**Hand-over after the visit: rotary feedthrough for KF40 ports**

The customer builds small coating and test chambers. They need to turn shutters, drums and turntables inside the vacuum from a motor or hand wheel outside, 1:1, endlessly and both ways. We expect to sell 500 a year at a middle price: a dependable workhorse, with no premium for extreme tightness.

**Fits**
- Port: DN 40 ISO-KF (ISO 2861) with its standard clamp, recess 41.2 mm, tube bore as small as 39 mm, tube 28 mm long.
- Hubs at both ends: bore 12 H7, 25 mm long, up to 50 mm across, with DIN 6885 keys 4 mm wide. The inner hub must turn clear of the port tube.
- Motor bracket: two 44.5 H7 rings, 12 to 16 mm and 41 to 49 mm outside the port's face. They only centre on our unit. The bracket's own foot takes the motor's weight and torque.
- Reach from the port's face: at most 70 mm inwards and 95 mm outwards.
- Mass: under 0.9 kg.

**Duty**
- Up to 800 rpm.
- 20 N·m, with a safety factor of at least 2.
- 200 N sideways at the middle of the inner hub, and 50 N along the shaft either way.
- 20,000 hours of bearing life at full load and speed.
- End play no more than 0.4 mm, as turntables run close to fixed parts.

**Vacuum**
- Chambers work down to 1 × 10⁻⁷ mbar.
- Leak rate no more than 1 × 10⁻⁸ mbar·l/s at rest and 1 × 10⁻⁶ turning.
- Baked at 100 °C, standing still. Rooms are 10 to 45 °C, with no cooling water.
- Nothing on the vacuum side may outgas noticeably or shed particles.

**Service**
Their technicians want to renew whatever wears against the shaft with hand tools, without pulling bearings.

## Design

## What the loads come to

Positions are in millimetres from the flange's sealing face, minus towards the vacuum. The KF40 port's face then lies at −3.9.

- The side load acts at the middle of the inner key, at −53.
- Air pushes the shaft inwards with 0.1 MPa × π/4 × 14² = 15 N, so the worst thrust is 65 N.
- The port tube limits the nose to under 39 mm. The bracket limits the body to 44.5 mm.

The shaft's seals and bearings must fit inside those two diameters.

## Getting rotation through the wall

| Option | At the brief's limits | Verdict |
|---|---|---|
| Magnetic coupling through a closed wall | In the nose, 2π × 0.016² × 0.035 m³ × 100 kPa = 5.6 N·m | Far short of 20 N·m |
| Magnetic-fluid seal | Very tight while turning | Magnets and pole pieces buy tightness that nobody asked for |
| O-rings on the shaft | π × 14 mm × 800 rpm = 0.59 m/s, above the usual 0.5 m/s or so | No spring to follow wear |
| Two spring-loaded lip seals | Same speed, well within their range | Chosen |

The seals are 14 × 26 × 7 mm pressure types in FKM, rated for 5 bar. Both lips point to the air, so its pressure tightens them. Vacuum grease fills two thirds of the room between them and wets both lips.

## Bearings on the air side, at a price

A bearing in the nose, near −28, would cut the overhang to 25 mm and its load to 200 × 90.5/65.5 = 276 N. But its balls and grease would face the vacuum. I put the seals in the nose and both bearings behind them.

The bearings' centres are at −5.7 and 37.5, which is 43.2 mm apart with 47.3 mm of overhang. The front one carries 200 × 90.5/43.2 = 419 N, the rear one 219 N.

- **Front, 6002:** with C of 4.75 kN in stainless, (4,750/419)³ million turns at 800 rpm is 30,000 h. A thinner 15 × 28 × 7 bearing, at about 3.7 kN, gives some 14,000 h and fails.
- **Nose wall:** the 32 mm outer ring leaves (38 − 32)/2 = 3 mm. A 35 mm ring would leave 1.5 mm.
- **Rear, 6003:** it is less loaded radially, so it takes all the thrust.

## Holding the shaft endwise

The rear inner ring sits between a 20 mm shoulder and a shaft circlip. Its outer ring sits between a housing shoulder and a shim with a circlip. The front outer ring floats, with 1 mm free each way, so heat cannot jam the pair.

A preload spring would remove the end play. It would have to push harder than the worst thrust of 65 N, though, and would load the bearings all the time. The brief allows 0.4 mm, so I choose the shim in 0.1 mm steps instead.

## A flange with its own centring ring

A plain flange needs a loose centring ring. I turn the ring onto the housing: a 41 mm spigot for the port's recess and a 3.9 mm web as a metal stop. The 5 mm O-ring cord is squeezed by (5 − 3.9)/5 = 22%. This saves a loose piece and one clearance. The price is that the flange no longer accepts a standard loose ring.

The nose is 38 mm across and ends 31.1 mm inside the port's face. The keyed end starts at 35.1 mm, so the hub clears the 28 mm tube.

## A shaft that is strong and hard enough

The keyway is 4 mm wide and 2.5 mm deep. The torsion there is 20,000/(π × 12³/16 − 4 × 2.5 × 9.5²/24) = 66 MPa. Annealed 304 yields at about 120 MPa in shear, which is under a factor of 2 even before the notch. Hardened 17-4PH yields at about 640 MPa. With a notch factor of 3 it keeps 640/199 = 3.2.

The lips need a harder surface than this steel gives, so the shaft is coated with titanium nitride and polished. A rounded 15° cone leads the lips from the 12 mm end onto the 14 mm track.

## Pieces and how they are made

| Piece | Material | Process at 500 a year | What it asks of the shape |
|---|---|---|---|
| Housing | Stainless 304 | Turned from bar | Bearing and bracket seats cut in one chucking; 0.3 mm inside corners |
| Shaft | Stainless 17-4PH | Turned, keyways milled, hardened, ground, coated, polished | Centre holes; reliefs at the shoulders; round-ended keyways |
| Front cover, spacer | Stainless 304 | Turned from bar | Plain rings, 0.1 mm under the bore |
| Bearings 6002 and 6003, shielded, C3 | Stainless 440C | Bought | Journals 15.005 and 17.005 ± 0.004 |
| Lip seals, O-ring 42 × 5 | FKM | Bought | 26 H8 bore; smooth track |
| Three circlips | Stainless spring steel | Bought | DIN 471 and 472 grooves |
| Shim | Stainless 304 | Bought | 25 mm bore clears the turning circlip |

An aluminium housing would save about 0.28 kg. Its sealing face and seats dent more easily, and the mass limit does not call for it.

## Assembly, and the same way back

1. Press both bearings onto the shaft and fit its circlip.
2. Slide this rotor in from the rear. The 32 mm bearing passes the 35 mm bore. Fit shim and circlip.
3. From the nose, press in the greased outer seal against the rib, then the spacer and the greased inner seal.
4. Add the front cover and circlip, then the O-ring.

For service the rotor slides out whole. With the front circlip and cover off, a drift put through the rib's 18 mm bore pushes the seals out of the nose.

## Check against the brief

| Target | Verdict |
|---|---|
| KF40 port, clamp, 39 mm tube | Met: 55 mm flange with 15° back, 41 mm spigot, 38 mm nose |
| Hubs and keys | Met: 12 g6 ends, 28 mm long; inner hub clear of the tube by 7 mm or more |
| Bracket rings | Met: 44.5 g6 seats run from 8.5 to 16.9 mm and from 38.9 to 51.4 mm outside the port's face |
| Reach 70 in, 95 out | Met: 63.1 and 83.9 mm |
| Under 0.9 kg | Met: about 0.77 kg, of which the housing is 54 cm³ × 7.9 = 0.43 kg |
| 1:1, endless, both ways | Met: one shaft, no stops |
| 800 rpm without cooling | To be tested in rooms at 10 and 45 °C; drag is estimated at 0.05 N·m, or 4 W |
| 20 N·m, factor 2 | Met against yield: 3.2 at the keyway; its flank sees 20,000/(4.6 × 18 × 2.16) = 112 MPa, a tenth of the shaft's yield. Fatigue isn't shown: the keyway has to be worked out for repeated full-torque reversals before release |
| 200 N and 50 N, 20,000 h | Met by calculation: 30,000 h at the front bearing, more at the rear, whose equivalent load is at most 0.56 × 219 + 2.3 × 65 = 272 N |
| End play 0.4 mm | To be tested; estimated at 0.1 to 0.3 mm |
| Leak rates, 10⁻⁷ mbar | To be tested |
| 100 °C bake | To be tested; FKM stands it |
| Outgassing and particles | To be tested; no bearing faces the vacuum, but a film of seal grease does |
| Service with hand tools | Met: circlip pliers, a drift and a sleeve to press the new seals in |
| Middle price | Not costed |

**Weak spots that remain**
- The room between the seals has no pumping port. About a third of it holds air, which adds to the leak rate. This stays open until the leak test; if that fails here, the housing needs a port to this room.
- The front inner ring stays on its shoulder by its press fit alone, so every journal is gauged.
- Under side load the shaft may shift by up to an estimated 0.1 mm in the lips, so the turning leak rate must be measured with the 200 N applied.
- The bracket's foot is essential: friction in the flange clamp is not meant to hold the motor's torque.

design.py (build123d, millimetres) builds the pieces and their assembly, and ends with product, the parts list, where each made piece names the folder of its shop programs.

FILE: design.py
"""Rotary vacuum feedthrough, DN 40 ISO-KF. Each piece turns about its z; z = 0 is the flange's face, and the vacuum is at -z."""
import math

from build123d import *


TAN15, TAN20, TAN30 = (math.tan(math.radians(a)) for a in (15, 20, 30))
BREAK = 0.3  # broken edges
ROOT_R = 0.3  # turned inside corners
SLIP = 0.1  # loose rings are so much under their bores

# KF40 flange and centring ring in one (ISO 2861): it mates with a KF40 port, under a KF40 clamp
FLANGE_D, FLANGE_T = 55, 3
SPIGOT_D, SPIGOT_L = 41, 2
WEB_D, WEB_T = 44, 3.9  # the metal stop that sets the O-ring's squeeze
ORING_SEAT_D = 43
CORD = 5

# Housing
NOSE_D, NOSE_Z, NOSE_CHAMFER = 38, -35, 1
BODY_D, REAR_Z, REAR_CHAMFER = 44.5 - 0.02, 48, 0.5  # two g6 seats for a motor bracket
WAIST_D, WAIST_FROM, WAIST_TO = 43.7, 13, 35
MOUTH_CHAMFER, MOUTH_R = 0.8, 1
SEAL_LEAD = 1  # leads the seals' jackets in again behind the circlip's groove
RIB_BORE, RIB_T = 18, 1.5  # the outer seal's stop, which also keeps its grease in
FREE_BORE = 32.4  # the bore is relieved between the bearing seats
FLOAT = 1  # the front seat runs so far past each side of its outer ring

# Bought parts
FRONT_JOURNAL, FRONT_BORE, FRONT_BEARING_W = 15, 32, 9  # 6002, the floating bearing
REAR_JOURNAL, REAR_BORE, REAR_BEARING_W = 17, 35, 10  # 6003, fixed both ways: it takes all thrust
SEAL_D, SEAL_W, SEAL_OVERSIZE = 26, 7, 0.2  # the jacket's oversize as in DIN 3760
SHIM_D, SHIM_BORE, SHIM_T = 34.8, 25, 1  # DIN 988, d12 outside; chosen in steps of 0.1 to fill the gap behind the outer ring
FRONT_CLIP = dict(groove=27.2, slot=1.3, edge=1.8, t=1.2, lug=4.7, back=2.8, hole=2, gap=5.3)  # DIN 472
REAR_CLIP = dict(groove=37, slot=1.6, edge=3, t=1.5, lug=5.4, back=3.4, hole=2.5, gap=6.8)  # DIN 472
SHAFT_CLIP = dict(groove=16.2, slot=1.1, t=1, lug=3.8, back=2.3, hole=1.7, gap=3.3)  # DIN 471
FRONT_SEAT, REAR_SEAT = FRONT_BORE + 0.01, REAR_BORE + 0.01  # H7, in which the outer rings slide
SEAL_SEAT = SEAL_D + 0.02  # H8
GREASE_CM3 = (1.3, 0.6)  # at the open side of the inner and the outer seal: two thirds of each room

# Cover and spacer
COVER_BORE = 14.6
COVER_T = 2
SPACER_BORE, SPACER_L = 22, 3  # the grease room
SPACER_PLAY = 0.3  # takes up the seals' widths, so that neither is pressed onto the other

# Shaft, as coated
PROJECTION = 32
END_D, END_L, TIP_CHAMFER = 12, 28, 1.2
END_PLAY = 0.01  # g6 ends, on which couplings slide
RUNOUT_L, RUNOUT_DEPTH, RUNOUT_R = 1.5, 0.1, 1.5  # the wheel's run-out behind each end
NECK_D, CROWN_R = 14, 4  # the seals' track; the rounded 15 degree cone before it is their lead-in (DIN 3760)
PRESS, PRESS_BAND = 0.005, 0.004  # k5 journals: the middle of the band, and its reach each way
SHOULDER_D = 20
RELIEF_L, RELIEF_DEPTH, RELIEF_R = 1.5, 0.25, 0.5  # grinding relief; it runs out under the bearing's corner
KEY_W, KEY_L, KEY_DEPTH, KEY_INSET = 4, 22, 2.5, 3  # for keys DIN 6885 A 4 x 4 x 22
CENTRE_D, CENTRE_MOUTH = 2, 4  # 60 degree centre holes
CENTRE_DEPTH = 4.5

# Where each piece begins: the seals lie in the nose, and both bearings on their air side
FRONT_CLIP_Z = NOSE_Z + FRONT_CLIP["edge"]
FRONT_COVER_Z = FRONT_CLIP_Z + FRONT_CLIP["t"]
INNER_SEAL_Z = FRONT_COVER_Z + COVER_T
SPACER_Z = INNER_SEAL_Z + SEAL_W + SPACER_PLAY
OUTER_SEAL_Z = SPACER_Z + SPACER_L
RIB_Z = OUTER_SEAL_Z + SEAL_W
FLOOR_Z = RIB_Z + RIB_T
FRONT_BEARING_Z = FLOOR_Z + FLOAT
REAR_GROOVE_Z = REAR_Z - REAR_CLIP["edge"] - REAR_CLIP["slot"]
REAR_CLIP_Z = REAR_Z - REAR_CLIP["edge"] - REAR_CLIP["t"]
SHIM_Z = REAR_CLIP_Z - SHIM_T
REAR_BEARING_Z = SHIM_Z - REAR_BEARING_W
SHAFT_GROOVE_Z = SHIM_Z + SHAFT_CLIP["t"] - SHAFT_CLIP["slot"]
FRONT_TIP_Z, REAR_TIP_Z = NOSE_Z - PROJECTION, REAR_Z + PROJECTION
KEYWAYS = (FRONT_TIP_Z + KEY_INSET + KEY_L / 2, REAR_TIP_Z - KEY_INSET - KEY_L / 2)

# Where the keyways and the circlips' gaps stand, in degrees from the top
KEY_ANGLE, CLIP_GAP_ANGLE = 18, 192

# Turned outlines: (diameter, z) or (diameter, z, radius of that corner), each from its free end inward
NOSE = [(NOSE_D - 2 * NOSE_CHAMFER, NOSE_Z), (NOSE_D, NOSE_Z + NOSE_CHAMFER), (NOSE_D, -WEB_T - SPIGOT_L, ROOT_R),
        (SPIGOT_D - 2 * BREAK, -WEB_T - SPIGOT_L), (SPIGOT_D, -WEB_T - SPIGOT_L + BREAK), (SPIGOT_D, -WEB_T, ROOT_R), (WEB_D, -WEB_T)]
ORING_SEAT = [(WEB_D, -WEB_T + 0.2), (ORING_SEAT_D, -WEB_T + 1, CORD / 4), (ORING_SEAT_D, 0, ROOT_R)]
RIM = [(FLANGE_D - 2 * BREAK, 0), (FLANGE_D, BREAK)]
WAIST_RAMP = (BODY_D - WAIST_D) / 2
BODY = [(BODY_D - 2 * REAR_CHAMFER, REAR_Z), (BODY_D, REAR_Z - REAR_CHAMFER)]
WAIST = [(BODY_D, WAIST_TO), (WAIST_D, WAIST_TO - WAIST_RAMP), (WAIST_D, WAIST_FROM + WAIST_RAMP), (BODY_D, WAIST_FROM)]
FLANGE_BACK = [(BODY_D, FLANGE_T + (FLANGE_D - BODY_D) / 2 * TAN15, ROOT_R), (FLANGE_D, FLANGE_T, BREAK)]
FRONT_SEAT_Z = FRONT_BEARING_Z + FRONT_BEARING_W + FLOAT
BORE = [(REAR_SEAT + 2 * MOUTH_CHAMFER, REAR_Z), (REAR_SEAT, REAR_Z - MOUTH_CHAMFER), (REAR_SEAT, REAR_BEARING_Z, ROOT_R),
        (FREE_BORE + 2 * BREAK, REAR_BEARING_Z), (FREE_BORE, REAR_BEARING_Z - BREAK), (FREE_BORE, FRONT_SEAT_Z + (FREE_BORE - FRONT_SEAT) / 2 / TAN15),
        (FRONT_SEAT, FRONT_SEAT_Z), (FRONT_SEAT, FLOOR_Z, ROOT_R), (RIB_BORE, FLOOR_Z)]
LEAD_Z = FRONT_CLIP_Z + FRONT_CLIP["slot"]
SEAL_BORE = [(SEAL_SEAT + 2 * MOUTH_CHAMFER, NOSE_Z), (SEAL_SEAT, NOSE_Z + MOUTH_CHAMFER, MOUTH_R), (SEAL_SEAT, FRONT_CLIP_Z),
             (SEAL_SEAT + 2 * SEAL_LEAD * TAN20, LEAD_Z), (SEAL_SEAT, LEAD_Z + SEAL_LEAD), (SEAL_SEAT, RIB_Z, ROOT_R), (RIB_BORE, RIB_Z)]


def shaft_end(tip, lead, journal, shoulder):
    """One end's outline: keyed end, run-out, what leads up to the bearing, journal, relief and shoulder."""
    s, end, d = math.copysign(1, shoulder - tip), END_D - END_PLAY, journal + PRESS
    runout, dip = end - 2 * RUNOUT_DEPTH, RUNOUT_DEPTH / TAN15
    return [(end - 2 * TIP_CHAMFER, tip), (end, tip + s * TIP_CHAMFER), (end, tip + s * END_L),
            (runout, tip + s * (END_L + dip)), (runout, tip + s * (END_L + RUNOUT_L - dip), RUNOUT_R), *lead, (d, shoulder - s * RELIEF_L),
            (d - 2 * RELIEF_DEPTH, shoulder - s * (RELIEF_L - RELIEF_DEPTH / TAN30)), (d - 2 * RELIEF_DEPTH, shoulder, RELIEF_R),
            (SHOULDER_D - 2 * BREAK, shoulder), (SHOULDER_D, shoulder + s * BREAK)]


TRACK = [(NECK_D, FRONT_TIP_Z + END_L + RUNOUT_L + (NECK_D - END_D) / 2 / TAN15, CROWN_R),
         (NECK_D, FRONT_BEARING_Z - (FRONT_JOURNAL - NECK_D) / 2 / TAN15), (FRONT_JOURNAL + PRESS, FRONT_BEARING_Z)]
REAR_CONE = [(REAR_JOURNAL + PRESS, REAR_TIP_Z - END_L - RUNOUT_L - (REAR_JOURNAL - END_D) / 2 / TAN30)]  # it spreads the circlip
FRONT_END = shaft_end(FRONT_TIP_Z, TRACK, FRONT_JOURNAL, FRONT_BEARING_Z + FRONT_BEARING_W)
REAR_END = shaft_end(REAR_TIP_Z, REAR_CONE, REAR_JOURNAL, REAR_BEARING_Z)
UP = (Align.CENTER, Align.CENTER, Align.MIN)


def section(outline):
    """The half section within a closed outline."""
    with BuildSketch() as half:
        with BuildLine():
            Polyline(*[(d / 2, z) for d, z, *_ in outline], close=True)
        make_face()
        for d, z, *radius in outline:
            if radius:
                fillet(half.vertices().sort_by_distance((d / 2, z))[0], *radius)
    return half.sketch


def ring(outer, bore, width, edge=0):
    """A plain ring on z = 0, with its outer edges broken."""
    with BuildPart() as part:
        Cylinder(outer / 2, width, align=UP)
        if edge:
            chamfer(part.edges().filter_by(GeomType.CIRCLE), edge)
        Hole(bore / 2)
    return part.part


def make_housing():
    with BuildPart() as housing:
        with BuildSketch(Plane.XZ):
            add(section(NOSE + ORING_SEAT + RIM + (BODY + WAIST + FLANGE_BACK)[::-1] + BORE + SEAL_BORE[::-1]))
        revolve(axis=Axis.Z)
        for clip, z in ((FRONT_CLIP, FRONT_CLIP_Z), (REAR_CLIP, REAR_GROOVE_Z)):
            with Locations((0, 0, z)):
                Cylinder(clip["groove"] / 2, clip["slot"], align=UP, mode=Mode.SUBTRACT)
    return housing.part


def make_shaft():
    with BuildPart() as shaft:
        with BuildSketch(Plane.XZ):
            add(section([(0, FRONT_TIP_Z), *FRONT_END, *REAR_END[::-1], (0, REAR_TIP_Z)]))
        revolve(axis=Axis.Z)
        with Locations((0, 0, SHAFT_GROOVE_Z)):
            add(ring(SHOULDER_D, SHAFT_CLIP["groove"], SHAFT_CLIP["slot"]), mode=Mode.SUBTRACT)
        with Locations(Plane((0, 0, FRONT_TIP_Z), z_dir=(0, 0, -1)), Plane.XY.offset(REAR_TIP_Z)):
            CounterSinkHole(CENTRE_D / 2, CENTRE_MOUTH / 2, CENTRE_DEPTH, 60)
        with BuildSketch(Plane.YZ.offset(END_D / 2)):
            with Locations(*[(0, z) for z in KEYWAYS]):
                SlotOverall(KEY_L, KEY_W, rotation=90)
        extrude(amount=-KEY_DEPTH, mode=Mode.SUBTRACT)
    return shaft.part


def make_front_cover():  # it backs the inner seal against the air's pressure
    return ring(SEAL_D - SLIP, COVER_BORE, COVER_T)


def make_spacer():
    return ring(SEAL_D - SLIP, SPACER_BORE, SPACER_L, BREAK)


def make_bearing(bore, outside, width):
    split, shield = (bore + share * (outside - bore) for share in (0.32, 0.78))
    with BuildPart() as inner:
        add(ring(split, bore, width))
        chamfer(inner.edges().filter_by(GeomType.CIRCLE).group_by(SortBy.RADIUS)[0], BREAK)
    with BuildPart() as outer:
        add(ring(outside, split + 0.4, width, BREAK))
        with Locations((0, 0, 0), (0, 0, width)):
            Cylinder(shield / 2, 2 * BREAK, mode=Mode.SUBTRACT)  # the shields lie below the faces
    return inner.part, outer.part


def make_shim():
    return ring(SHIM_D, SHIM_BORE, SHIM_T)


def make_lip_seal():  # its short, stiff lip as it sits on the shaft; the open side faces the air at +z
    case = [(0.93, 0), (1, 0.15), (1, 0.85), (0.93, 1), (0.72, 1), (0.7, 0.3)]
    lip = [(0.3, 0.3), (0.3, 0.55), (0.38, 0.6), (0.38, 0.7), (0.22, 0.7), (0, 0.5), (0.15, 0.22), (0.15, 0)]
    r, h, w = NECK_D / 2, (SEAL_D + SEAL_OVERSIZE - NECK_D) / 2, SEAL_W
    with BuildPart() as seal:
        with BuildSketch(Plane.XZ):
            with BuildLine():
                Polyline(*[(r + a * h, b * w) for a, b in case + lip], close=True)
            make_face()
            with Locations((r + 0.35 * h, 0.46 * w)):
                Circle(0.07 * w)  # garter spring
        revolve(axis=Axis.Z)
    return seal.part


def make_circlip(clip, side=1):
    """As it sits in its groove, in a bore (side 1) or on a shaft (side -1), with the gap at +x."""
    floor, back, hole, gap, lug = clip["groove"] / 2, clip["back"], clip["hole"], clip["gap"], clip["lug"]
    reach = floor - side * (lug - hole)
    turn = math.degrees(math.asin((gap / 2 + hole) / reach))
    free_edge, seated_edge = (Mode.SUBTRACT, Mode.INTERSECT)[::side]
    with BuildPart() as circlip:
        with BuildSketch():
            Circle(floor + lug)
            with Locations((side * 0.2 * back, 0)):
                Circle(floor - side * 0.8 * back, mode=free_edge)  # the ring thins toward its lugs
            Rectangle(floor + lug, gap + 2 * hole, align=(Align.MIN, Align.CENTER), mode=Mode.SUBTRACT)
            with PolarLocations(floor, 2, -turn, 4 * turn):
                SlotOverall(2 * lug, 2 * hole)
            Circle(floor, mode=seated_edge)
            with PolarLocations(reach, 2, -turn, 4 * turn):
                Circle(hole / 2, mode=Mode.SUBTRACT)  # for the pliers
        extrude(amount=clip["t"])
    return circlip.part


def make_o_ring():  # 42 x 5, stretched onto its seat; the port squeezes it to WEB_T
    with BuildPart() as o_ring:
        Torus((ORING_SEAT_D + CORD) / 2, CORD / 2)
    return o_ring.part


if __name__ == "__main__":
    axis = Plane((0, 0, FLANGE_D / 2), x_dir=(0, 0, 1), z_dir=(1, 0, 0))

    def at(z, turn=0):
        return axis.location * Location((0, 0, z), (0, 0, turn))

    front_inner, front_outer = make_bearing(FRONT_JOURNAL, FRONT_BORE, FRONT_BEARING_W)
    rear_inner, rear_outer = make_bearing(REAR_JOURNAL, REAR_BORE, REAR_BEARING_W)
    lip_seal = make_lip_seal()
    assembly = Compound(children=[
        at(0) * make_housing(),  # Housing-1
        at(0, KEY_ANGLE) * make_shaft(),  # Shaft-1
        at(-CORD / 2) * make_o_ring(),  # Flange O-ring-1
        at(FRONT_CLIP_Z, CLIP_GAP_ANGLE) * make_circlip(FRONT_CLIP),  # Front circlip-1
        at(FRONT_COVER_Z) * make_front_cover(),  # Front cover-1
        at(INNER_SEAL_Z) * lip_seal,  # Lip seal-1
        at(SPACER_Z) * make_spacer(),  # Spacer-1
        at(OUTER_SEAL_Z) * lip_seal,  # Lip seal-2
        at(FRONT_BEARING_Z) * front_inner,  # Front bearing inner ring-1
        at(FRONT_BEARING_Z) * front_outer,  # Front bearing outer ring-1
        at(REAR_BEARING_Z) * rear_inner,  # Rear bearing inner ring-1
        at(REAR_BEARING_Z) * rear_outer,  # Rear bearing outer ring-1
        at(SHIM_Z, KEY_ANGLE) * make_circlip(SHAFT_CLIP, -1),  # Shaft circlip-1
        at(SHIM_Z) * make_shim(),  # Shim-1
        at(REAR_CLIP_Z, CLIP_GAP_ANGLE) * make_circlip(REAR_CLIP),  # Rear circlip-1
    ])

    FROM_AIR, FROM_VACUUM = [1, 0, 0], [-1, 0, 0]
    FRONT_BEARING = ["Front bearing inner ring-1", "Front bearing outer ring-1"]
    REAR_BEARING = ["Rear bearing inner ring-1", "Rear bearing outer ring-1"]
    JOURNALS = [[(REAR_JOURNAL + PRESS) / 2, 0, REAR_BEARING_Z + REAR_BEARING_W / 2],
                [(FRONT_JOURNAL + PRESS) / 2, 0, FRONT_BEARING_Z + FRONT_BEARING_W / 2]]
    STAINLESS = {"material": "stainless steel 304", "finish": "stainless steel"}
    TUMBLED = {**STAINLESS, "finish": "matt grey stainless steel"}
    SPRING = {"material": "stainless spring steel 301", "finish": "stainless steel", "flexible": True}
    RACE = {"material": "stainless steel 440C", "finish": "stainless steel", "variant": "2Z shields, clearance C3, PFPE grease"}
    FKM = {"material": "rubber FKM", "finish": "black rubber"}
    product = {
        "name": "Rotary vacuum feedthrough DN 40 ISO-KF",
        "yearly": 500,
        "pieces": {
            "Housing": {"folder": "housing", **STAINLESS},
            "Shaft": {"folder": "shaft", "material": "stainless steel 17-4PH", "finish": "#d2a232 pvd titanium nitride"},
            "Front cover": {"folder": "front_cover", **TUMBLED},
            "Spacer": {"folder": "spacer", **TUMBLED},
            "Flange O-ring": {"bought": "O-ring 42 x 5, FKM, for KF40", **FKM, "grams": 5.4},
            "Lip seal": {"bought": "rotary shaft seal 14 x 26 x 7, short-lip pressure type, 5 bar, FKM, stainless spring", **FKM, "grams": 5},
            "Front bearing inner ring": {"bought": "BEARING 6002", **RACE},
            "Front bearing outer ring": {"bought": "BEARING 6002", **RACE},
            "Rear bearing inner ring": {"bought": "BEARING 6003", **RACE},
            "Rear bearing outer ring": {"bought": "BEARING 6003", **RACE},
            "Front circlip": {"bought": "bore circlip DIN 472 26 x 1.2, groove 27.2 x 1.3, stainless", **SPRING, "grams": 1.6},
            "Rear circlip": {"bought": "bore circlip DIN 472 35 x 1.5, groove 37 x 1.6, stainless", **SPRING, "grams": 3.3},
            "Shaft circlip": {"bought": "shaft circlip DIN 471 17 x 1, groove 16.2 x 1.1, stainless", **SPRING, "grams": 0.8},
            "Shim": {"bought": "shim ring 25 x 35 x 1, stainless, DIN 988", **STAINLESS, "grams": 3.6},
        },
        "bodies": {"housing": ["Housing-1"], "shaft": ["Shaft-1", FRONT_BEARING[0], REAR_BEARING[0], "Shaft circlip-1"]},
        "joins": [[FRONT_BEARING[0], "Shaft-1", "press"], [REAR_BEARING[0], "Shaft-1", "press"],
                  ["Lip seal-1", "Housing-1", "press"], ["Lip seal-2", "Housing-1", "press"],
                  ["Front circlip-1", "Housing-1", "snap"], ["Rear circlip-1", "Housing-1", "snap"], ["Shaft circlip-1", "Shaft-1", "snap"]],
        "joints": [{"name": "turn", "type": "hinge", "on": "housing", "moves": "shaft", "at": axis.origin, "axis": axis.z_dir}],
        "order": [
            {"put": ["Housing-1"]},
            {"group": "rotor", "steps": [{"put": ["Shaft-1"]}, {"put": FRONT_BEARING, "from": FROM_VACUUM, "travel": 70},
                                         *[{"put": copies, "from": FROM_AIR, "travel": 50} for copies in (REAR_BEARING, ["Shaft circlip-1"])]]},
            {"put": ["@rotor"], "from": FROM_AIR, "travel": 120},
            *[{"put": [copy], "from": FROM_AIR, "travel": 45} for copy in ("Shim-1", "Rear circlip-1")],
            *[{"put": [copy], "from": FROM_VACUUM, "travel": 60}  # seals and spacer go in packed with their grease
              for copy in ("Lip seal-2", "Spacer-1", "Lip seal-1", "Front cover-1", "Front circlip-1")],
            {"put": ["Flange O-ring-1"], "from": FROM_VACUUM, "travel": 70},
        ],
        "show": [{"move": {"turn": 720}, "seconds": 4, "steady": True}, {"move": {"turn": 360}, "seconds": 2}],
        "carries": [{"on": ["Shaft-1"], "newtons": 250}],
        "fills": [{"in": seal, "of": "PFPE vacuum grease", "litres": cm3 / 1000} for seal, cm3 in zip(("Lip seal-1", "Lip seal-2"), GREASE_CM3)],
        "tolerances": {"Shaft": {"datums": JOURNALS, "features": [{"at": spot, "size": [-PRESS_BAND, PRESS_BAND]} for spot in JOURNALS]}},
        "stands": False, "mounted": ["Housing-1"], "part_of": "vacuum chamber",
        "spec": {
            "size": [REAR_TIP_Z - FRONT_TIP_Z, FLANGE_D, FLANGE_D], "grams": 770, "rpm": 1000,
            "mates": [["Housing-1", "KF40 flange", axis.origin, FROM_VACUUM],  # the built-in ring stands where a plain flange has its recess
                      ["Housing-1", "KF40 ring", at(-WEB_T).position, FROM_VACUUM],
                      ["Shaft-1", "keyed shaft 12", at(FRONT_TIP_Z).position, FROM_VACUUM],
                      ["Shaft-1", "keyed shaft 12", at(REAR_TIP_Z).position, FROM_AIR]],
            "vacuum": ["Housing-1", "Shaft-1", "Flange O-ring-1", "Front circlip-1", "Front cover-1", "Lip seal-1"],
            "mbar": 1e-8, "bake_c": 110, "range_c": [5, 50],
            "flows": [{"of": "air", "bar": 1, "in": axis.from_local_coords((RIB_BORE / 2, 0, REAR_Z - 1)),
                       "out": axis.from_local_coords((RIB_BORE / 2, 0, NOSE_Z + 1)), "shut": {"turn": 0}}],  # the leak path, which is shut at every angle
            "work": [{"drive": "turn", "by": "motor", "out": "turn", "travel": 360}],
            "loads": [{"joint": "turn", "newton_metres": 25}, *[{"on": "Shaft-1", "newtons": 60, "way": way} for way in (FROM_VACUUM, FROM_AIR)],
                      {"on": "Shaft-1", "newtons": 250, "way": [0, 0, -1], "at": at(KEYWAYS[0]).position},
                      {"in": "Housing-1", "bar": 1}],  # the bar stands outside, with vacuum within
        },
    }
